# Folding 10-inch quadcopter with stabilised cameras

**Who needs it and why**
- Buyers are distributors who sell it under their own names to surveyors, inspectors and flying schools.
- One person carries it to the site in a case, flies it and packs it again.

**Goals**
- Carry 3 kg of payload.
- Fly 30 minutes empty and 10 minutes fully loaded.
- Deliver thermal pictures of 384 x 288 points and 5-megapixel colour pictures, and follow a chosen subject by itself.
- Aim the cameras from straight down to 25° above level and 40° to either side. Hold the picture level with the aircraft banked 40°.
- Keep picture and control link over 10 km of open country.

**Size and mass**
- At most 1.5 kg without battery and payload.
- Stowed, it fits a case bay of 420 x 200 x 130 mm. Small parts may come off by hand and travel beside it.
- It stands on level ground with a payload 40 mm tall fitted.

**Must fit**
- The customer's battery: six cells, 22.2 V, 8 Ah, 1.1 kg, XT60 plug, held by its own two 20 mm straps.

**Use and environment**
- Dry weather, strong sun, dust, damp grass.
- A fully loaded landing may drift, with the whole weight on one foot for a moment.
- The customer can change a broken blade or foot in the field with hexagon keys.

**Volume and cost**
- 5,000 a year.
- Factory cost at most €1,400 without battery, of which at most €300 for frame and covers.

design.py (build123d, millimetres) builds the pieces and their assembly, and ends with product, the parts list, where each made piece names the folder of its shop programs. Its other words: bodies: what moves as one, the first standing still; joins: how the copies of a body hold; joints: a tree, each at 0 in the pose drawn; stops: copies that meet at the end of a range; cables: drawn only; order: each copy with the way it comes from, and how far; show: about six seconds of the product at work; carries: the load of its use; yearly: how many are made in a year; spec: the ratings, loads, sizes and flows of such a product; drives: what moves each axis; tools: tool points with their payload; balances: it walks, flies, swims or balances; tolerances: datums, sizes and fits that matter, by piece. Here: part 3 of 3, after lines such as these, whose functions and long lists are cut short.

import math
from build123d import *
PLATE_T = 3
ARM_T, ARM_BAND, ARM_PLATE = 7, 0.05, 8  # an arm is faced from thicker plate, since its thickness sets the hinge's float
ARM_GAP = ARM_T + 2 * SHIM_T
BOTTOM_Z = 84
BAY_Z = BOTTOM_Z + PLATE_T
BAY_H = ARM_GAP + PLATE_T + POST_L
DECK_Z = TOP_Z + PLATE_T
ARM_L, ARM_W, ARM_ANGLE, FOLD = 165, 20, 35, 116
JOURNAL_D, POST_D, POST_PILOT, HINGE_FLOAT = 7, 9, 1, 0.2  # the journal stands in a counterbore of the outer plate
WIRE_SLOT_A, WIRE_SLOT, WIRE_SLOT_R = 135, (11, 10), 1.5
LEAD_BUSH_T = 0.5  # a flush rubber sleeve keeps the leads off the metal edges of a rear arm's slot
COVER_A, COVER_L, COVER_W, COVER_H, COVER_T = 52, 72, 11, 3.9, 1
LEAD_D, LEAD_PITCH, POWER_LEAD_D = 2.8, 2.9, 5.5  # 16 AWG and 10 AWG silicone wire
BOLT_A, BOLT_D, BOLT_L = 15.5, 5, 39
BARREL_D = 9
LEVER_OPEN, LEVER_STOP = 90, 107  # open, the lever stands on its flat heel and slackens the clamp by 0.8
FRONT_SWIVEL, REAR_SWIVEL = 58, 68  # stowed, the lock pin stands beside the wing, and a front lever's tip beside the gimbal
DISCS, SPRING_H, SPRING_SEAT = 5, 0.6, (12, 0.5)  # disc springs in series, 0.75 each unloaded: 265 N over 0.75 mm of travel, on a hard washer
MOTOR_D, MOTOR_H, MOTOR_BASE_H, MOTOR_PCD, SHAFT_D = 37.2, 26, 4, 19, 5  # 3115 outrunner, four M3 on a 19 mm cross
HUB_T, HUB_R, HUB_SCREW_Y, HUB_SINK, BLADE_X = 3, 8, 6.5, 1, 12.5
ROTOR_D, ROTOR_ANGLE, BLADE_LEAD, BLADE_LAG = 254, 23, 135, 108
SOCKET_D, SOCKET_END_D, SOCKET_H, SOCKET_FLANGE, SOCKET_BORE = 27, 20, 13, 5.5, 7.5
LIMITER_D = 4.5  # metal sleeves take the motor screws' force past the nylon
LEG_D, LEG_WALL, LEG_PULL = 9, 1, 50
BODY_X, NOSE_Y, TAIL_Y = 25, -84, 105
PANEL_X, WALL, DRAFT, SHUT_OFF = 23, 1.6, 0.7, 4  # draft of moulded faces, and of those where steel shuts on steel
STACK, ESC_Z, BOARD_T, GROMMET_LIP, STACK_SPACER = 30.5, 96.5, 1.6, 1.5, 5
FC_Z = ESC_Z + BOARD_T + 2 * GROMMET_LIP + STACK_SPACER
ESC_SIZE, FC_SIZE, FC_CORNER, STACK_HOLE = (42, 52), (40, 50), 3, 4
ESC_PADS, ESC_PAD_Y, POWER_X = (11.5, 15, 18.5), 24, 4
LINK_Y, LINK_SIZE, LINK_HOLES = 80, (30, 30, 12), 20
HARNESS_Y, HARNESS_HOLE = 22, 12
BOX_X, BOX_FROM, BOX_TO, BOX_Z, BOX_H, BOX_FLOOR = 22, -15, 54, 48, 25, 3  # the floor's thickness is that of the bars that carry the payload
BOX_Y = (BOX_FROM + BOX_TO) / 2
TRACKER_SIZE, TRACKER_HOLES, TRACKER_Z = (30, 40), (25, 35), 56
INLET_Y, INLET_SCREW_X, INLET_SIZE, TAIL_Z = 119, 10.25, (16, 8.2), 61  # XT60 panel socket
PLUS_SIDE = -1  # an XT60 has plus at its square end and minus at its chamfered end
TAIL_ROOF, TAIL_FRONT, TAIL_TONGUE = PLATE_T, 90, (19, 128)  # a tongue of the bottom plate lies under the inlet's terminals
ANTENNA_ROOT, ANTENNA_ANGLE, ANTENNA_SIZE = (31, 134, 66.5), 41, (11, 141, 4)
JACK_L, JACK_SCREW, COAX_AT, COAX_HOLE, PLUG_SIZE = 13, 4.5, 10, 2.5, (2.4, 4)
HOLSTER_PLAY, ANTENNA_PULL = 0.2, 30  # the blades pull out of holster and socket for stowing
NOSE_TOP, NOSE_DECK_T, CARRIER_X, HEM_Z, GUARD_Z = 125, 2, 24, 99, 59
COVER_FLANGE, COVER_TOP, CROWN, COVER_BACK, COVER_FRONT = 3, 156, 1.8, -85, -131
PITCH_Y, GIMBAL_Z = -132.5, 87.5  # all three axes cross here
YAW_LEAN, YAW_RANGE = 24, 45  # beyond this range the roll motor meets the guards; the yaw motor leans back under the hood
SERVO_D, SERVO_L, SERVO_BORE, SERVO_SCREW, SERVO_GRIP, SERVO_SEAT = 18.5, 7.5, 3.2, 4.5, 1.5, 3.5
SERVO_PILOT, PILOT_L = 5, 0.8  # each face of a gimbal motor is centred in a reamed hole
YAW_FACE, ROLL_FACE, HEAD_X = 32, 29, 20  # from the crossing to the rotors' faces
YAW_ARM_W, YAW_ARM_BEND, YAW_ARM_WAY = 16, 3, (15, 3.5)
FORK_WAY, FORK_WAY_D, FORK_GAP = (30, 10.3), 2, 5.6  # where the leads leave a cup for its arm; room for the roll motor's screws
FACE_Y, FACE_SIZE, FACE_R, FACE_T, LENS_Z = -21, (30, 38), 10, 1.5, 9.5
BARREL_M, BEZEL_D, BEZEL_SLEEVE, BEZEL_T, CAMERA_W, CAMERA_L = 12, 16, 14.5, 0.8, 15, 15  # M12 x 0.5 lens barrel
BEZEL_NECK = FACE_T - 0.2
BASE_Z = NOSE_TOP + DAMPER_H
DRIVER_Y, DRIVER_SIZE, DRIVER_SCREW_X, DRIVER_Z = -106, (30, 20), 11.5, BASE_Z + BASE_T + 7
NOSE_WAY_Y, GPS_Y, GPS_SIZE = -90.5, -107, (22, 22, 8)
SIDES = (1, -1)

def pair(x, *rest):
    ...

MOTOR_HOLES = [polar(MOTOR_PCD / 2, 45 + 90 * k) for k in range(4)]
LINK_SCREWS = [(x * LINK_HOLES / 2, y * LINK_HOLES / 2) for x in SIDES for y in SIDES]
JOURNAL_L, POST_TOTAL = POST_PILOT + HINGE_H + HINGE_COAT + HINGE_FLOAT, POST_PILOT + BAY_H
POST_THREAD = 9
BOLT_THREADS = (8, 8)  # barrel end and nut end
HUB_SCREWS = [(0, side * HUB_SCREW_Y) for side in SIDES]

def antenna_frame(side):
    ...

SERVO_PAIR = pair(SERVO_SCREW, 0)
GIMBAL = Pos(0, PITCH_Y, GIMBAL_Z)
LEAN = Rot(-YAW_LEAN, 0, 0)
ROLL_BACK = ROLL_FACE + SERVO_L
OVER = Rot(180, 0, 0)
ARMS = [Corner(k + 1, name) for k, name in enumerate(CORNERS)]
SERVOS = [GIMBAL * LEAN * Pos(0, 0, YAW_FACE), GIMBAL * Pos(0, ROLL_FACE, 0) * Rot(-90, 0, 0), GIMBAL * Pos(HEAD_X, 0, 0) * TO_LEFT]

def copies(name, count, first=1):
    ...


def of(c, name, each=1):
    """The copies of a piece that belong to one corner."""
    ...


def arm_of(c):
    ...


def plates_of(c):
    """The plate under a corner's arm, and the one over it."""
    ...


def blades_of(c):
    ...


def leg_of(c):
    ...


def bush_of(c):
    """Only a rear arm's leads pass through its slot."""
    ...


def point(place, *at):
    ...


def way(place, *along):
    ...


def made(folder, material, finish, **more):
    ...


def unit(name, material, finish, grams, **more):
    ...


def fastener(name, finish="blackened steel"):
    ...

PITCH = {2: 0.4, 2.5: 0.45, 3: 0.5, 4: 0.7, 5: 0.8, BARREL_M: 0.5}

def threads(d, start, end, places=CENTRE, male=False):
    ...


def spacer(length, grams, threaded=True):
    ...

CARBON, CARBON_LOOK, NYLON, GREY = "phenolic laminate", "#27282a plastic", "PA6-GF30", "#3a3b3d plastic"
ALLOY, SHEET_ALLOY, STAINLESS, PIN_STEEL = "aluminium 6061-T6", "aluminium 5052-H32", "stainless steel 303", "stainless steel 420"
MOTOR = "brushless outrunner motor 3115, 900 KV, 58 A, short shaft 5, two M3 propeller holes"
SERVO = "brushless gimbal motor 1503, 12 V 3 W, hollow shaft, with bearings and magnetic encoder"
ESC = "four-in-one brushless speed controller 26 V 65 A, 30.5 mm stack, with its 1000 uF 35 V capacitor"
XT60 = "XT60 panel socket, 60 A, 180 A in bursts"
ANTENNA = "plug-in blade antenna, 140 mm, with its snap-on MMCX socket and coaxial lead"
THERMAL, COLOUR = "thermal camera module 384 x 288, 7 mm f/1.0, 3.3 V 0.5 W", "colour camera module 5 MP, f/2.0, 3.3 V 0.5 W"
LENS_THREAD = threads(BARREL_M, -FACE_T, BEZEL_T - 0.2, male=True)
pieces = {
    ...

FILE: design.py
    "Belly box": made("belly_box", NYLON, "#2c2d2f plastic"),
    "Left panel": made("left_panel", NYLON, GREY),
    "Right panel": made("right_panel", NYLON, GREY),
    "Tail housing": made("tail_housing", NYLON, GREY),
    "Nose carrier": made("nose_carrier", NYLON, GREY),
    "Nose cover": made("nose_cover", "ASA", GREY),
    "Leg socket": made("leg_socket", NYLON, "#2c2d2f plastic"),
    "Gimbal base": made("gimbal_base", NYLON, "#1c1c1e plastic"),
    "Yaw arm": made("yaw_arm", SHEET_ALLOY, "black anodised"),
    "Fork": made("fork", NYLON, "#1c1c1e plastic"),
    "Camera head": made("camera_head", NYLON, "#1c1c1e plastic"),
    "Head back": made("head_back", NYLON, "#1c1c1e plastic"),
    "Front pad": made("front_pad", "rubber EPDM", "black rubber"),
    "Rear pad": made("rear_pad", "rubber EPDM", "black rubber"),
    "Wear shim": made("wear_shim", "PET", "black plastic"),
    "Wire cover": made("wire_cover", "PVC", GREY),
    "Pivot post": made("pivot_post", STAINLESS, "stainless steel", threads=threads(4, 0, POST_THREAD) + threads(4, POST_TOTAL, POST_TOTAL - POST_THREAD)),
    "Pivot washer": made("pivot_washer", ALLOY, "aluminium"),
    "Cam seat": made("cam_seat", ALLOY, "black anodised"),
    "Draw bolt": made("draw_bolt", STAINLESS, "stainless steel", threads=threads(5, 0, -BOLT_THREADS[0], male=True) + threads(5, -BOLT_L, BOLT_THREADS[1] - BOLT_L, male=True)),
    "Barrel pin": made("barrel_pin", STAINLESS, "stainless steel", threads=[{"male": False, "d": 5, "pitch": PITCH[5], "from": [-BARREL_D / 2, 0, 0], "to": [BARREL_D / 2, 0, 0]}]),
    "Cam lever": made("cam_lever", ALLOY, "black anodised"),
    "Lock pin": made("lock_pin", PIN_STEEL, "stainless steel"),
    "Hub": made("hub", ALLOY, "black anodised"),
    "Hub cap": made("hub_cap", ALLOY, "black anodised", threads=threads(3, 0, HUB_T, pair(BLADE_X, 0))),
    "Blade CCW": made("blade_ccw", NYLON, "#18181a plastic"),
    "Blade CW": made("blade_cw", NYLON, "#18181a plastic"),
    "Blade bush": made("blade_bush", STAINLESS, "stainless steel"),
    "Leg collar": made("leg_collar", ALLOY, "black anodised"),
    "Trunnion": made("trunnion", ALLOY, "aluminium"),
    "Lens bezel": made("lens_bezel", ALLOY, "aluminium", threads=threads(BARREL_M, -BEZEL_NECK, BEZEL_T)),
    "Flight controller": made("flight_controller", "FR4", "green"),

    "Motor base": unit(MOTOR, "aluminium 7075", "black anodised", 10, threads=threads(3, 0, MOTOR_BASE_H, MOTOR_HOLES)),
    "Motor stator": unit(MOTOR, "silicon steel", "steel", 30),
    "Motor windings": unit(MOTOR, "copper", "copper", 22),
    "Motor bearing": unit(MOTOR, "bearing steel", "steel", 1.6),
    "Motor bell": unit(MOTOR, "aluminium and steel", "black anodised", 41, threads=threads(3, MOTOR_H, MOTOR_H - 4, HUB_SCREWS)),
    "Motor shaft": unit(MOTOR, "stainless steel", "stainless steel", 4.8),
    "Gimbal stator": unit(SERVO, "copper on silicon steel", "black anodised", 5, threads=threads(2, SERVO_L, SERVO_L - 3.2, SERVO_PAIR)),
    "Gimbal rotor": unit(SERVO, "aluminium and steel", "black anodised", 4.5, threads=threads(2, 0, 3, SERVO_PAIR)),
    "Bearing outer ring": unit("ball bearing 6702, 15 x 21 x 4", "bearing steel", "steel", 2.1),
    "Bearing inner ring": unit("ball bearing 6702, 15 x 21 x 4", "bearing steel", "steel", 1.3),
    "Speed controller": unit(ESC, "FR4", "#1d3f73 plastic", 24),
    "Capacitor": unit(ESC, "aluminium", "aluminium", 5),
    "Radio link": unit("digital video and control link, 26 V 8 W, in its finned case", "aluminium", "black anodised", 26, threads=threads(2, 0, 4, LINK_SCREWS)),
    "Tracker": unit("tracking computer module with heat sink, 26 V 3 W", "FR4", "#1d3f73 plastic", 24),
    "Gimbal driver": unit("three-axis brushless gimbal controller, 26 V 1 A", "FR4", "#1d3f73 plastic", 4),
    "Satellite receiver": unit("GNSS receiver module with patch antenna and compass, 5 V 0.2 W", "ceramic on FR4", "#c9b79a plastic", 9),
    "Thermal camera": unit(THERMAL, "aluminium", "black anodised", 8, threads=LENS_THREAD),
    "Thermal lens": unit(THERMAL, "chalcogenide glass", "#8d939c chrome", 0.4),
    "Colour camera": unit(COLOUR, "aluminium", "black anodised", 6, threads=LENS_THREAD),
    "Colour lens": unit(COLOUR, "glass", "#4d6a66 chrome", 0.2),
    "Camera board": unit("camera interface module with inertial sensor, 5 V 0.5 W", "FR4", "#1d3f73 plastic", 2),
    "Battery inlet": unit(XT60, "nylon", "#f0a020 plastic", 3, threads=threads(2.5, -TAIL_ROOF, -TAIL_ROOF - 4, pair(INLET_SCREW_X, 0))),
    "Inlet pin": unit(XT60, "brass", "brass", 1.2),
    "Antenna socket": unit(ANTENNA, "ABS", "#141415 plastic", 2),
    "Antenna": unit(ANTENNA, "ABS", "#141415 plastic", 6.5),
    "Payload strap": unit("hook-and-loop payload strap 20 x 400", "webbing", "black fabric", 6, flexible=True),
    "Front damper": unit("gimbal damper ball 6 x 4.5, 50 Shore A", "silicone", "black rubber", 0.15),
    "Rear damper": unit("gimbal damper ball 6 x 4.5, 30 Shore A", "silicone", "black rubber", 0.15),
    "Grommet": unit("stack grommet M3 for a 4 mm hole", "silicone", "#2a62b8 plastic", 0.08),
    "Blade washer": unit("ptfe washer 6.1 x 12 x 0.25", "PTFE", "black plastic", 0.05),
    "Wave washer": unit("wave washer 6.2 x 11 x 0.1, free height 0.9, 15 N at 0.5", "stainless spring steel", "stainless steel", 0.05, flexible=True),
    "Spring seat": unit("hardened shim washer 5.3 x 12 x 0.5", "hardened steel", "blackened steel", 0.35),
    "Disc spring": unit("disc spring DIN 2093 A, 10 x 5.2 x 0.5, 325 N", "spring steel 51CrV4", "phosphated, dark grey", 0.22, flexible=True),
    "Frame post": spacer(BAY_H, 2.1), "Short post": spacer(ARM_GAP, 0.5), "Stack post": spacer(ARM_GAP, 0.5),
    "Belly post": spacer(ARM_GAP, 0.5), "Stack spacer": spacer(STACK_SPACER, 0.3, False),
    "Socket sleeve": unit(f"compression limiter M3, outside {LIMITER_D}, {SOCKET_FLANGE} long", "aluminium", "aluminium", 0.12),
    "Cable grommet": unit("rubber grommet for a 12 mm hole, 12 x 8, 3 mm panel", "rubber", "black rubber", 1.03, flexible=True),
    "Lead bush": unit(f"chloroprene cable sleeve, bore 11.5, wall {LEAD_BUSH_T}, {ARM_T} long", "rubber CR", "black rubber", 0.2),
    "Leg ring": {"bought": "ORING 5x1.5"},
    "Latch nut": fastener("ISO7040 M5"), "Stack nut": fastener("ISO10511 M3"),
    "Top screw": fastener("ISO10642 M3x8"), "Deck screw": fastener("ISO10642 M3x6"), "Blade screw": fastener("ISO10642 M3x14", "stainless steel"),
    "Pivot screw": fastener("ISO10642 M4x12", "stainless steel"), "Post top screw": fastener("ISO10642 M4x10"), "Post bottom screw": fastener("ISO7380 M4x10 with thread lock patch"),
    "Bottom screw": fastener("ISO7380 M3x10"), "Hinge screw": fastener("ISO7380 M3x6"), "Belly screw": fastener("ISO7380 M3x6"), "Box screw": fastener("ISO7380 M3x10"),
    "Motor screw": fastener("ISO7380 M3x16"), "Hub screw": fastener("ISO7380 M3x6"), "Stack screw": fastener("ISO7380 M3x30"),
    "Inlet screw": fastener("ISO7380 M2.5x6"), "Link screw": fastener("ISO4762 M2x6"),
    "Stator screw": fastener("ISO4762 M2x4"), "Rotor screw": fastener("ISO4762 M2x4"), "Head screw": fastener("ISO4762 M2x6"),
    "Tracker screw": fastener("TAPPING 2.2x6.5"), "Cover screw": fastener("TAPPING 2.2x9.5"), "Driver screw": fastener("TAPPING 2.2x9.5"),
    "Antenna screw": fastener("TAPPING 2.2x9.5", "stainless steel"),
}

CAMERAS = ["Thermal camera-1", "Thermal lens-1", "Colour camera-1", "Colour lens-1"]
bodies = {
    "frame": ["Bottom plate-1"],
    "yaw arm": ["Yaw arm-1", "Gimbal rotor-1", "Gimbal stator-2", *copies("Rotor screw", 2), *copies("Stator screw", 2, 3)],
    "fork": ["Fork-1", "Gimbal rotor-2", "Gimbal stator-3", *copies("Rotor screw", 2, 3), *copies("Stator screw", 2, 5), "Bearing outer ring-1", *copies("Fork cap", 2)],
    "head": ["Camera head-1", "Gimbal rotor-3", "Head back-1", *copies("Head screw", 2), "Bearing inner ring-1", "Trunnion-1", "Faceplate-1", *copies("Lens bezel", 2),
             *CAMERAS, "Camera board-1"],
    "left antenna": ["Antenna-1"], "right antenna": ["Antenna-2"],
}
# Machine screws and the draw bolts' barrel ends go in with medium threadlocker; only their threads are listed
# The lead bushes are bonded into their slots with rubber-toughened cyanoacrylate
joins = [
    ["Front pad-1", "Top plate-1", "glue"], ["Rear pad-1", "Top plate-1", "glue"], ["Satellite receiver-1", "Nose cover-1", "glue"],
    ["Capacitor-1", "Speed controller-1", "solder"], ["Cable grommet-1", "Bottom plate-1", "snap"],
    *[[name, "Fork-1", "glue"] for name in copies("Fork cap", 2)], ["Bearing outer ring-1", "Fork-1", "glue"],
    ["Head back-1", "Camera head-1", "glue"], ["Faceplate-1", "Camera head-1", "glue"], ["Camera board-1", "Colour camera-1", "glue"],
]
YAW_AXIS, DOWN_YAW = way(LEAN, 0, 0, 1), way(LEAN, 0, 0, -1)
joints = [
    {"name": "gimbal yaw", "type": "hinge", "on": "frame", "moves": "yaw arm", "at": point(SERVOS[0]), "axis": YAW_AXIS, "range": [-YAW_RANGE, YAW_RANGE]},
    {"name": "gimbal roll", "type": "hinge", "on": "yaw arm", "moves": "fork", "at": point(SERVOS[1]), "axis": [0, 1, 0], "range": [-45, 45]},
    {"name": "gimbal pitch", "type": "hinge", "on": "fork", "moves": "head", "at": [0, PITCH_Y, GIMBAL_Z], "axis": [-1, 0, 0], "range": [-90, 30]},
    *[{"name": f"{name} antenna", "type": "slide", "on": "frame", "moves": f"{name} antenna", "at": point(antenna_frame(side), 0, JACK_L, 0), "axis": way(antenna_frame(side), 0, 1, 0),
       "range": [0, ANTENNA_PULL], "comes_out": True, "holds_by": [f"Antenna-{k}", f"Antenna socket-{k}"]} for k, name, side in ((1, "left", 1), (2, "right", -1))],
]
# Direct drives; the head's weight asks 0.003 N m of pitch or roll, and 0.006 of yaw with the aircraft banked 45 degrees
drives = [{"joint": f"gimbal {axis}", "by": [f"Gimbal stator-{k}", f"Gimbal rotor-{k}"], "rated": 0.01, "peak": 0.02, "speed": 120}
          for k, axis in enumerate(("yaw", "roll", "pitch"), 1)]
stops = []


def stowed(c):
    """The hub across its arm; rear blades folded along the arm, front blades beyond its tip; the latch open, the leg pulled."""
    turn = c.hand * (c.heading + 90) + ROTOR_ANGLE
    hub_angle = math.radians(c.hand * (turn % 180 - ROTOR_ANGLE) - c.heading)
    swing = round(90 * c.end * math.sin(hub_angle))
    return {f"{c.name} leg": LEG_PULL, f"{c.name} lever": LEVER_OPEN, f"{c.name} rotor": turn % 180, f"{c.name} blade 1": swing, f"{c.name} blade 2": -swing}


for c in ARMS:
    n, up = c.name, [0, 0, 1]
    bodies[f"{n} arm"] = [arm_of(c), *of(c, "Wire cover"), *of(c, "Motor base"), *of(c, "Motor stator"), *of(c, "Motor windings"), *of(c, "Motor bearing", 2),
                          *of(c, "Motor screw", 4), *of(c, "Leg socket"), *of(c, "Socket sleeve", 4), *bush_of(c)]
    bodies[f"{n} bolt"] = [*of(c, "Draw bolt"), *of(c, "Barrel pin"), *of(c, "Latch nut"), *of(c, "Disc spring", DISCS), *of(c, "Cam seat")]
    bodies[f"{n} lever"] = [*of(c, "Cam lever"), *of(c, "Lock pin")]
    bodies[f"{n} rotor"] = [*of(c, "Motor bell"), *of(c, "Motor shaft"), *of(c, "Hub"), *of(c, "Hub cap"), *of(c, "Hub screw", 2), *of(c, "Blade screw", 2), *of(c, "Blade bush", 2),
                            *of(c, "Blade washer", 4), *of(c, "Wave washer", 2)]
    bodies[f"{n} leg"] = [*of(c, "Leg collar"), *of(c, "Leg ring"), leg_of(c)]
    joins += [[*of(c, "Wire cover"), arm_of(c), "glue"], [*of(c, "Lock pin"), *of(c, "Cam lever"), "press"], [leg_of(c), *of(c, "Leg collar"), "glue"],
              *[[shim, plate, "glue"] for shim, plate in zip(of(c, "Wear shim", 2), plates_of(c))], *[[bush, arm_of(c), "glue"] for bush in bush_of(c)]]
    behind = ARMS[c.number + 1] if c.end < 0 else None
    joints += [
        # The lock pin holds the open arm; the folded one is held by the clamp, with the lever swivelled aside and shut again
        {"name": f"{n} fold", "type": "hinge", "on": "frame", "moves": f"{n} arm", "at": point(c.root), "axis": [0, 0, -c.hand], "range": [0, FOLD],
         "after": {**({**stowed(behind), f"{behind.name} fold": FOLD} if behind else {}), **stowed(c)}, "holds_by": [*of(c, "Lock pin"), arm_of(c)]},
        {"name": f"{n} swivel", "type": "hinge", "on": "frame", "moves": f"{n} bolt", "at": point(c.bolt), "axis": [0, 0, c.hand],
         "after": {f"{n} lever": LEVER_OPEN}, "holds_by": [of(c, "Disc spring", DISCS)[0], *of(c, "Spring seat")]},
        {"name": f"{n} lever", "type": "hinge", "on": f"{n} bolt", "moves": f"{n} lever", "at": point(c.cam), "axis": way(c.cam, 0, -1, 0), "range": [0, LEVER_STOP],
         "holds_by": [*of(c, "Cam lever"), *of(c, "Cam seat")]},
        {"name": f"{n} rotor", "type": "hinge", "on": f"{n} arm", "moves": f"{n} rotor", "at": point(c.rotor), "axis": [0, 0, c.hand]},
        {"name": f"{n} leg", "type": "slide", "on": f"{n} arm", "moves": f"{n} leg", "at": point(c.collar), "axis": [0, 0, -1], "range": [0, LEG_PULL],
         "comes_out": True, "lifted": True, "holds_by": [*of(c, "Leg ring"), *of(c, "Leg socket")]},
    ]
    for k, (name, place) in enumerate(zip(blades_of(c), c.blades)):
        bodies[f"{n} blade {k + 1}"] = [name]
        joints.append({"name": f"{n} blade {k + 1}", "type": "hinge", "on": f"{n} rotor", "moves": f"{n} blade {k + 1}", "at": point(place), "axis": up,
                       "range": sorted((c.hand * BLADE_LEAD, -c.hand * BLADE_LAG)), "holds_by": [of(c, "Blade washer", 4)[2 * k], name]})
    # 900 KV gives 0.0106 N m an ampere: 35 A lasting, 58 A peak, 20,000 rpm unloaded on six cells
    drives.append({"joint": f"{n} rotor", "by": [*of(c, "Motor stator"), *of(c, "Motor bell")], "rated": 0.37, "peak": 0.6, "speed": 120000})
    stops += [{"joint": f"{n} fold", "at": 0, "between": [arm_of(c), *of(c, "Draw bolt")]},
              {"joint": f"{n} fold", "at": FOLD, "between": [arm_of(c), "Left panel-1" if c.side > 0 else "Right panel-1"]},
              *[{"joint": f"{n} lever", "at": end, "between": [*of(c, "Cam lever"), *of(c, "Cam seat")]} for end in (0, LEVER_STOP)]]


def lead(d, finish, *stations):
    """stations: body, place, direction."""
    return {"d": d, "finish": finish, "through": [[body, list(at), [round(v, 4) for v in Vector(along).normalized()]] for body, at, along in stations]}


ABOVE, BELOW, LEFT, RIGHT, AHEAD, BEHIND = [0, 0, 1], [0, 0, -1], [1, 0, 0], [-1, 0, 0], [0, -1, 0], [0, 1, 0]


def motor_lead(c, k):
    """From the motor under the wire cover, in a slack loop round the pivot, to its pad on the speed controller."""
    frame, arm = c.outward * OVER, f"{c.name} arm"
    b, ring = c.side * (k - 1) * LEAD_PITCH, c.side * (11 + k * LEAD_PITCH)
    flat, raised, start = ARM_T / 2 + LEAD_PITCH / 2, ARM_GAP / 2 + PLATE_T + LEAD_PITCH / 2 + 0.1, -c.end * (ARM_T / 2 + 2)
    inward, skew = way(frame, -1, 0, 0), way(frame, -1, c.side * 0.3, 0)
    on_arm = [(ARM_L - 11.3, b, start), (WIRE_SLOT_A + 6.8, b, start), (WIRE_SLOT_A - 5.7, b, flat), (COVER_A - 1, b, flat)]
    pad = (c.side * ESC_PADS[k], c.end * ESC_PAD_Y, ESC_Z + BOARD_T + 0.6 + LEAD_D / 2)
    return lead(LEAD_D, "black rubber", *[(arm, point(frame, *at), inward) for at in on_arm], (arm, point(frame, 36, b + c.side * 4, raised), skew),
                ("frame", point(frame, BOLT_A, ring - c.side * 3, raised), skew), ("frame", point(frame, -2, ring, raised), inward), ("frame", point(frame, -12, ring, raised), inward),
                ("frame", pad, (-0.25 * c.side, -c.end, -1.2 * (c.end > 0))))


def pole_finish(side):
    return "#b01c1c plastic" if side == PLUS_SIDE else "black rubber"


def battery_lead(side):
    x = side * POWER_X
    return lead(POWER_LEAD_D, pole_finish(side), ("frame", (side * 3.6, INLET_Y, DECK_Z - 16), (0, -0.5, -0.8)), ("frame", (x, TAIL_Y - 1, 102.8), AHEAD),
                ("frame", (x, 42, 102.8), AHEAD), ("frame", (x, ESC_PAD_Y - 1, ESC_Z + BOARD_T + 0.8 + POWER_LEAD_D / 2), (0, -1, -0.15)))


def coax(side):
    x, y, z = point(antenna_frame(side), -side * ANTENNA_SIZE[0] / 2, COAX_AT, 0)
    return lead(1.4, "black rubber", ("frame", (x, y, z), (-side, 0, 0)), ("frame", (side * 21, y, z), (-side, 0, 0)), ("frame", (side * 9, TAIL_TONGUE[1] + 4, 88), (0, -1, 1)),
                ("frame", (side * 9, TAIL_Y + 4, 93), AHEAD), ("frame", (side * 9, LINK_Y + LINK_SIZE[1] / 2, 93), AHEAD))


FC_PLUG_Z, DRIVER_PLUG_Z, TRACKER_PLUG = FC_Z + BOARD_T + 1.5, DRIVER_Z + BOARD_T + 1.5, (BOX_Y + 13, TRACKER_Z + 6)
FC_EDGE, DRIVER_BACK, DRIVER_FRONT, LINK_FRONT = FC_SIZE[1] / 2, DRIVER_Y + DRIVER_SIZE[1] / 2, DRIVER_Y - DRIVER_SIZE[1] / 2, LINK_Y - LINK_SIZE[1] / 2
FC_SOCKETS = {"speed controller": 0, "satellite": -12, "gimbal": 12, "link": -10.5, "supply": 0, "tracker": 9.5}  # x along the front and rear edges


def harness(*stations):
    return lead(1.2, "#55565a plastic", *[("frame", at, along) for at, along in stations])


def supply_lead(side):
    """From a battery pad of the speed controller, up between the battery leads, to the flight controller's inlet; half a twist brings plus to its pin 1, on the left."""
    x, pad = side * 0.65, ESC_Z + BOARD_T + 1.4
    return lead(1.1, pole_finish(side), ("frame", (side * 1.6, ESC_PAD_Y - 2, pad), (-0.3 * side, 1, 0)), ("frame", (x, FC_EDGE + 1, pad), BEHIND),
                ("frame", (0, FC_EDGE + 5.5 + x, (pad + FC_PLUG_Z) / 2), (-0.3 * side, 0, 1)), ("frame", (-x, FC_EDGE, FC_PLUG_Z - 0.5), AHEAD))


def into_nose(x):
    return [((x, NOSE_Y + 1, 115), AHEAD), ((x, NOSE_WAY_Y, NOSE_TOP - NOSE_DECK_T), ABOVE), ((x, NOSE_WAY_Y, BASE_Z + 3), ABOVE)]


def from_tracker(x):
    """Up from the tracker's sockets and through the grommet."""
    return [((3 * x, *TRACKER_PLUG), ABOVE), ((2 * x, HARNESS_Y + 7, BOTTOM_Z - 7), (0, -1, 0.2)), ((x, HARNESS_Y, BOTTOM_Z - 2), ABOVE), ((x, HARNESS_Y, BAY_Z + 1), ABOVE)]


def on_yaw(behind, up, *along):
    """A station given across and along the yaw axis."""
    return point(GIMBAL * LEAN, 0, behind, up)[1:], way(LEAN, 0, *along)


def gimbal_leads(side, *onward):
    """A pair, power and signals, from the gimbal driver through the yaw motor's shaft and down the yaw arm to the roll motor."""
    x, under, over, way_at, back = side * 0.95, YAW_FACE - SERVO_GRIP - 0.9, YAW_FACE + 0.9, YAW_ARM_WAY[0], PITCH_Y + ROLL_BACK + SERVO_GRIP + 0.9
    down = [("frame", (DRIVER_FRONT, DRIVER_PLUG_Z), AHEAD), ("frame", (DRIVER_FRONT - 3.5, DRIVER_PLUG_Z - 4), BELOW), ("frame", *on_yaw(0, YAW_FACE + SERVO_L + 3, 0, -1)),
            *[("yaw arm", *on_yaw(*station)) for station in ((0, under + 1.6, 0, -1), (1.8, under, 1, 0), (way_at - 2, under, 1, 0), (way_at, (under + over) / 2, 0, 1),
                                                             (way_at + 2, over, 1, 0), (way_at + 9.5, over, 1, 0))],
            ("yaw arm", (back, GIMBAL_Z + 15), BELOW), ("yaw arm", (back, GIMBAL_Z + 2), BELOW), ("yaw arm", (PITCH_Y + ROLL_BACK + 0.6, GIMBAL_Z), AHEAD)]
    return [lead(0.7, "black rubber", *[(body, (x, y + apart * along[2], z - apart * along[1]), along) for body, (y, z), along in down],
                 *[(body, (u, v, w + apart), along) for body, (u, v, w), along in onward]) for apart in (0.38, -0.38)]

def along_fork(side):
    """From the roll motor's shaft along the groove under an arm, into its cup."""
    (x, y), groove, out = FORK_WAY, ROLL_FACE - SERVO_GRIP - 1, (side, -1, 0)
    stations = [(0.95, ROLL_FACE - 0.6, AHEAD), (3, groove, (side, 0, 0)), (x + y - groove - 1.5, groove, (side, 0, 0)), (x + y - groove + 1.5, groove - 1.5, out), (x - 0.7, y + 0.7, out), (x + 0.1, y - 2, AHEAD)]
    return [("fork", (side * u, PITCH_Y + v, GIMBAL_Z), along) for u, v, along in stations]


# Supply: a six-cell pack, 22.2 V, on the XT60 inlet; 54 A in loaded hover. Pulling its plug isolates everything; the radio disarms the motors.
# The flight controller measures the pack, holds the mean current to 60 A and bursts to 150 A (peak thrust) for 3 s, and lands on low voltage.
# The motors' rail has no fuse, since one that blew would drop the aircraft.
# Battery rail, 10 AWG: inlet to the speed controller, whose four channels (65 A each) feed the rotor motors (13.5 A in loaded hover, 58 A peak) through three 16 AWG leads each.
# Battery rail, 24 AWG, 1.3 A at most: speed controller to the flight controller's 3.5 A inlet. From there, each through a fuse of its own:
# the regulators (0.1 A, fuse 1 A), the link (0.45 A, 1 A), the tracker (0.2 A, 0.5 A) and the gimbal driver (0.6 A, 1 A).
# 5 V, 0.5 A, and 3.3 V, 0.3 A: regulators on the flight controller, for its processor and sensors, and through a 0.25 A fuse for the satellite receiver.
# Converter and USB socket each feed the 5 V rail through a diode, so that USB powers neither the battery rail nor the speed controller.
# Gimbal driver: a three-phase lead (0.25 A) and an encoder lead to each gimbal motor; a 5 V lead and a lead for video and the inertial sensor to the cameras.
# Along the yaw arm and through its way, the gimbal's leads lie in a braided sleeve that keeps them from chafing; drawn bare
# Each harness is drawn as one cord, without its plugs and the ties that hold it to the posts
cables = [
    *[motor_lead(c, k) for c in ARMS for k in range(3)], *map(battery_lead, SIDES), *map(supply_lead, SIDES), *map(coax, SIDES),
    harness(((0, -FC_EDGE, FC_PLUG_Z), AHEAD), ((0, -FC_EDGE - 6, FC_PLUG_Z - 4.8), BELOW), ((0, -ESC_SIZE[1] / 2, ESC_Z + BOARD_T + 1.5), BEHIND)),
    harness(((FC_SOCKETS["satellite"], -FC_EDGE, FC_PLUG_Z), AHEAD), *into_nose(-5), ((-2, GPS_Y + GPS_SIZE[1] / 2, COVER_TOP - WALL - 6.5), AHEAD)),
    harness(((FC_SOCKETS["gimbal"], -FC_EDGE, FC_PLUG_Z), AHEAD), *into_nose(5), ((5, DRIVER_BACK, DRIVER_PLUG_Z), AHEAD)),
    harness(((FC_SOCKETS["link"], FC_EDGE, FC_PLUG_Z), BEHIND), ((-10.5, 40, 108), (0, 1, -0.2)), ((-11, LINK_FRONT, 95), BEHIND)),
    harness(*from_tracker(2), ((6, 26, 92), (1, 1, 0.3)), ((9, 31, 98), ABOVE), ((9, 31, 104), ABOVE), ((FC_SOCKETS["tracker"], FC_EDGE, FC_PLUG_Z), AHEAD)),
    harness(*from_tracker(-2), ((-8, 30, 92), BEHIND), ((-8, LINK_FRONT, 92), BEHIND)),
    harness(*from_tracker(0), ((0, HARNESS_Y - 5, 92), AHEAD), ((0, -40, 92), AHEAD), ((0, -48, 100), (0, -0.2, 1)), *into_nose(0), ((0, DRIVER_BACK, DRIVER_PLUG_Z), AHEAD)),
    *[lead(0.7, "black rubber", ("frame", (side * 2.5, DRIVER_FRONT, DRIVER_PLUG_Z), AHEAD), ("frame", (side * 2.5, DRIVER_FRONT - 4.5, DRIVER_PLUG_Z - 4), BELOW),
           ("frame", point(SERVOS[0], side * 0.4, -1.1, SERVO_L + 3), DOWN_YAW), ("frame", point(SERVOS[0], side * 0.4, -1.1, SERVO_L), DOWN_YAW)) for side in SIDES],
    *gimbal_leads(0),
    *gimbal_leads(1, *along_fork(1), ("fork", (FORK_WAY[0] + 0.1, PITCH_Y + 7.5, GIMBAL_Z + 1.5), (0, -1, 1)), ("fork", (FORK_WAY[0] + 0.1, PITCH_Y + 2.5, GIMBAL_Z + 3), (0, -1, -0.5)),
                  ("fork", (HEAD_X + SERVO_L + PILOT_L, PITCH_Y, GIMBAL_Z), RIGHT)),
    *gimbal_leads(-1, *along_fork(-1), ("fork", (-30, PITCH_Y + 4, GIMBAL_Z), AHEAD), ("fork", (-26.3, PITCH_Y, GIMBAL_Z), LEFT),
                  ("head", (-15, PITCH_Y, GIMBAL_Z), LEFT), ("head", (-5, PITCH_Y + FACE_Y + FACE_T + CAMERA_L + 2.5, GIMBAL_Z), LEFT)),
]


# ---- Order of assembly

def put(names, side=None, travel=40):
    return {"put": names, **({"from": side, "travel": travel} if side else {})}


def group(name, *steps):
    return {"group": name, "steps": list(steps)}


def arm_group(c):
    motor = [*of(c, "Motor base"), *of(c, "Motor stator"), *of(c, "Motor windings"), *of(c, "Motor bearing", 2), *of(c, "Motor bell"), *of(c, "Motor shaft")]
    return group(f"{c.name} arm", put([arm_of(c)]), *[put([bush], ABOVE, 15) for bush in bush_of(c)], put(motor, ABOVE), put(of(c, "Leg socket"), BELOW), put(of(c, "Socket sleeve", 4), BELOW),
                 put(of(c, "Motor screw", 4), BELOW), put(of(c, "Wire cover"), [0, 0, -c.end], 15))


def latch_steps(c):
    out, back = [0, 0, c.end], [0, 0, -c.end]
    return [group(f"{c.name} latch", put(of(c, "Cam lever")), put(of(c, "Lock pin"), back), put(of(c, "Barrel pin"), way(c.cam, 0, 1, 0), 20), put(of(c, "Draw bolt"), back)),
            put(of(c, "Cam seat"), out, 15), put([f"@{c.name} latch"], out),
            *[put([name], back, 15) for name in [*of(c, "Spring seat"), *of(c, "Disc spring", DISCS), *of(c, "Latch nut")]]]


def rotor_steps(c):
    washers = of(c, "Blade washer", 4)
    return [group(f"{c.name} propeller", put(of(c, "Hub")), put(of(c, "Blade screw", 2), BELOW, 20), put(of(c, "Blade bush", 2), ABOVE, 20), put(of(c, "Wave washer", 2), ABOVE, 20),
                  put(washers[::2], ABOVE, 20), put(blades_of(c), ABOVE, 20), put(washers[1::2], ABOVE, 20), put(of(c, "Hub cap"), ABOVE, 20)),
            put([f"@{c.name} propeller"], ABOVE, 20), put(of(c, "Hub screw", 2), ABOVE, 20)]


def leg_steps(c):
    return [group(f"{c.name} leg", put(of(c, "Leg collar")), put(of(c, "Leg ring"), ABOVE, 10), put([leg_of(c)], BELOW, 25)), put([f"@{c.name} leg"], BELOW, 20)]


def arm_steps(ends, side):
    return [step for c in ends for step in (arm_group(c), put([f"@{c.name} arm"], side))]


def shims(ends, upper):
    """Stuck on their plate before it is fitted."""
    return put([of(c, "Wear shim", 2)[upper] for c in ends], BELOW if upper else ABOVE, 10)


def servo(k):
    return [f"Gimbal stator-{k}", f"Gimbal rotor-{k}"]


# The front hinge is built upside down, on its two posts. The flight controller goes in last, so that every lead is soldered to the speed controller from above.
order = [
    put(["Hinge plate-1"]), shims(ARMS[:2], True), put(["Short post-1"], BELOW), put(["Hinge screw-2"], ABOVE), put(copies("Pivot post", 2), ABOVE),
    *arm_steps(ARMS[:2], BELOW),
    group("floor", put(["Bottom plate-1"]), shims(ARMS[:2], False), put(copies("Stack screw", 4), BELOW), put(copies("Stack post", 4), ABOVE),
          put(["Radio link-1"], ABOVE), put(copies("Link screw", 4), BELOW),
          put(["Cable grommet-1"], ABOVE, 10), put(copies("Belly screw", 4), ABOVE), put(copies("Belly post", 4), BELOW)),
    put(["@floor"], BELOW), put(["Hinge screw-1"], BELOW), put(copies("Pivot washer", 2), BELOW), put(copies("Pivot screw", 2), BELOW),
    *latch_steps(ARMS[0]), *latch_steps(ARMS[1]),
    put(copies("Pivot post", 2, 3), ABOVE), put(copies("Post bottom screw", 2), BELOW),
    group("speed controller", put(["Speed controller-1", "Capacitor-1"]), put(copies("Grommet", 4), ABOVE, 10)),
    put(["@speed controller"], ABOVE),
    put(copies("Frame post", 4), ABOVE), put(copies("Bottom screw", 4), BELOW),
    group("tail", put(["Tail housing-1"]), put(["Battery inlet-1", *copies("Inlet pin", 2)], BELOW, 70), put(copies("Inlet screw", 2), ABOVE),
          *[put([f"Antenna socket-{k}", f"Antenna-{k}"], way(antenna_frame(1), 0, 1, 0)) for k in (1, 2)], put(copies("Antenna screw", 2), way(antenna_frame(1), 0, 0, 1), 15)),
    put(["@tail"], ABOVE, 70),
    put(["Left panel-1", "Right panel-1"], ABOVE, 50),
    group("cameras", put(["Faceplate-1"]), put(CAMERAS[:2], BEHIND, 10), put(CAMERAS[2:], BEHIND, 10), put(copies("Lens bezel", 2), AHEAD, 10), put(["Camera board-1"], BEHIND, 10)),
    group("yaw stage", put(["Yaw arm-1"]), put(servo(1), YAW_AXIS, 15), put(copies("Rotor screw", 2), DOWN_YAW)),
    group("head", put(["Camera head-1"]), put(["Head back-1"], BEHIND, 10)),
    group("gimbal", put(["Fork-1"]), put(servo(2), BEHIND, 15), put(copies("Rotor screw", 2, 3), AHEAD, 50),
          {"put": servo(3), "path": [[-15, 0, 0], [0, -40, 0]]}, put(copies("Stator screw", 2, 5), LEFT, 15),
          {"put": ["@head"], "path": [[-PILOT_L - 0.1, 0, 0], [0, -50, 0]]}, put(copies("Head screw", 2), RIGHT, 70),
          put(["Trunnion-1"], RIGHT, 25), put(["Bearing outer ring-1", "Bearing inner ring-1"], RIGHT, 20),
          put(["@cameras"], AHEAD, 30), put(["Fork cap-1"], LEFT, 10), put(["Fork cap-2"], RIGHT, 10),
          put(["@yaw stage"], BEHIND, 40), put(copies("Stator screw", 2, 3), BEHIND, 15)),
    group("nose", put(["Nose carrier-1"]), put([*copies("Front damper", 2), *copies("Rear damper", 2)], ABOVE, 15), put(["Gimbal base-1"], ABOVE, 20),
          put(["@gimbal"], DOWN_YAW, 70), put(copies("Stator screw", 2), YAW_AXIS, 25), put(["Gimbal driver-1"], ABOVE, 15), put(copies("Driver screw", 2), ABOVE, 15),
          group("nose cover", put(["Nose cover-1"]), put(["Satellite receiver-1"], BELOW)),
          put(["@nose cover"], ABOVE), put(copies("Cover screw", 2), ABOVE)),
    put(["@nose"], ABOVE, 75),
    group("rear hinge", put(["Hinge plate-2"]), shims(ARMS[2:], False), put(["Short post-2"], ABOVE), put(["Hinge screw-3"], BELOW)),
    put(["@rear hinge"], ABOVE),
    *arm_steps(ARMS[2:], ABOVE),
    group("flight controller", put(["Flight controller-1"]), put(copies("Grommet", 4, 5), ABOVE, 10)),
    put(copies("Stack spacer", 4), ABOVE), put(["@flight controller"], ABOVE), put(copies("Stack nut", 4), ABOVE),
    group("deck", put(["Top plate-1"]), shims(ARMS[2:], True)),
    put(["@deck"], ABOVE), put(copies("Pivot washer", 2, 3), ABOVE),
    put([*copies("Pivot screw", 2, 3), *copies("Post top screw", 2), *copies("Top screw", 4), "Deck screw-1"], ABOVE),
    *latch_steps(ARMS[2]), *latch_steps(ARMS[3]),
    group("belly", put(["Belly box-1"]), put(["Tracker-1"], ABOVE), put(copies("Tracker screw", 4), ABOVE)),
    put(["Belly plate-1"], BELOW), put(["@belly"], BELOW), put(copies("Box screw", 4), BELOW),
    put(["Front pad-1", "Rear pad-1"], ABOVE),
    {"put": copies("Payload strap", 2), "in_place": "threaded"},
    *[step for c in ARMS for step in leg_steps(c) + rotor_steps(c)],
]


def all_rotors(turn):
    return {f"{c.name} rotor": turn for c in ARMS}


show = [
    {"move": {**all_rotors(1080), "gimbal yaw": 40, "gimbal pitch": -30}, "seconds": 1.2, "steady": True},
    {"move": {**all_rotors(1800), "gimbal yaw": -40, "gimbal pitch": -85}, "seconds": 0.8, "steady": True},
    {"move": {**all_rotors(2160), "gimbal roll": -30, "gimbal pitch": 0}, "seconds": 0.4, "steady": True},
    {"move": {**all_rotors(2520), "gimbal yaw": 0, "gimbal roll": 30}, "seconds": 0.4, "steady": True},
    {"move": {**all_rotors(2880), "gimbal roll": 0}, "seconds": 0.6},
    {"move": {"left antenna": ANTENNA_PULL, "right antenna": ANTENNA_PULL,
              **{name: value + 2880 * name.endswith("rotor") for c in ARMS for name, value in stowed(c).items()}}, "seconds": 1},
    {"move": {f"{c.name} fold": FOLD for c in ARMS[2:]}, "seconds": 1},
    {"move": {f"{c.name} fold": FOLD for c in ARMS[:2]}, "seconds": 1},
    {"move": {f"{c.name} swivel": FRONT_SWIVEL if c.end < 0 else REAR_SWIVEL for c in ARMS}, "seconds": 0.4},
    {"move": {f"{c.name} lever": 0 for c in ARMS}, "seconds": 0.4},
]

product = {
    "name": "Folding 10-inch quadcopter with a three-axis dual-camera gimbal",
    "yearly": 5000,
    "pieces": pieces, "bodies": bodies, "joins": joins, "joints": joints, "stops": stops, "drives": drives, "cables": cables, "order": order, "show": show,
    "balances": True,
    "tolerances": {arm: {"features": [{"at": [-JOURNAL_D, 0, -ARM_T / 2], "place": ARM_BAND}]} for arm in ("Arm", "Mirrored arm")},
    # The pack lies on the two pads under two straps of its own, round the top plate; it and they are the user's, and stand here only as a load
    # The payload is drawn up against the belly box's floor by the two payload straps
    "tools": [{"on": "Belly box-1", "at": [0, BOX_Y, BOX_Z], "payload_kg": 3}],
    "carries": [{"on": ["Belly box-1"], "newtons": 30}, {"on": ["Front pad-1", "Rear pad-1"], "newtons": 11}],  # payload and battery
    "spec": {"grams": 1500, "volts": 22.2, "run_hours": 0.5,
             "loads": [{"on": name, "newtons": 29, "way": ABOVE} for name in copies("Motor base", 4)]},  # peak thrust, at 15,500 rpm
}
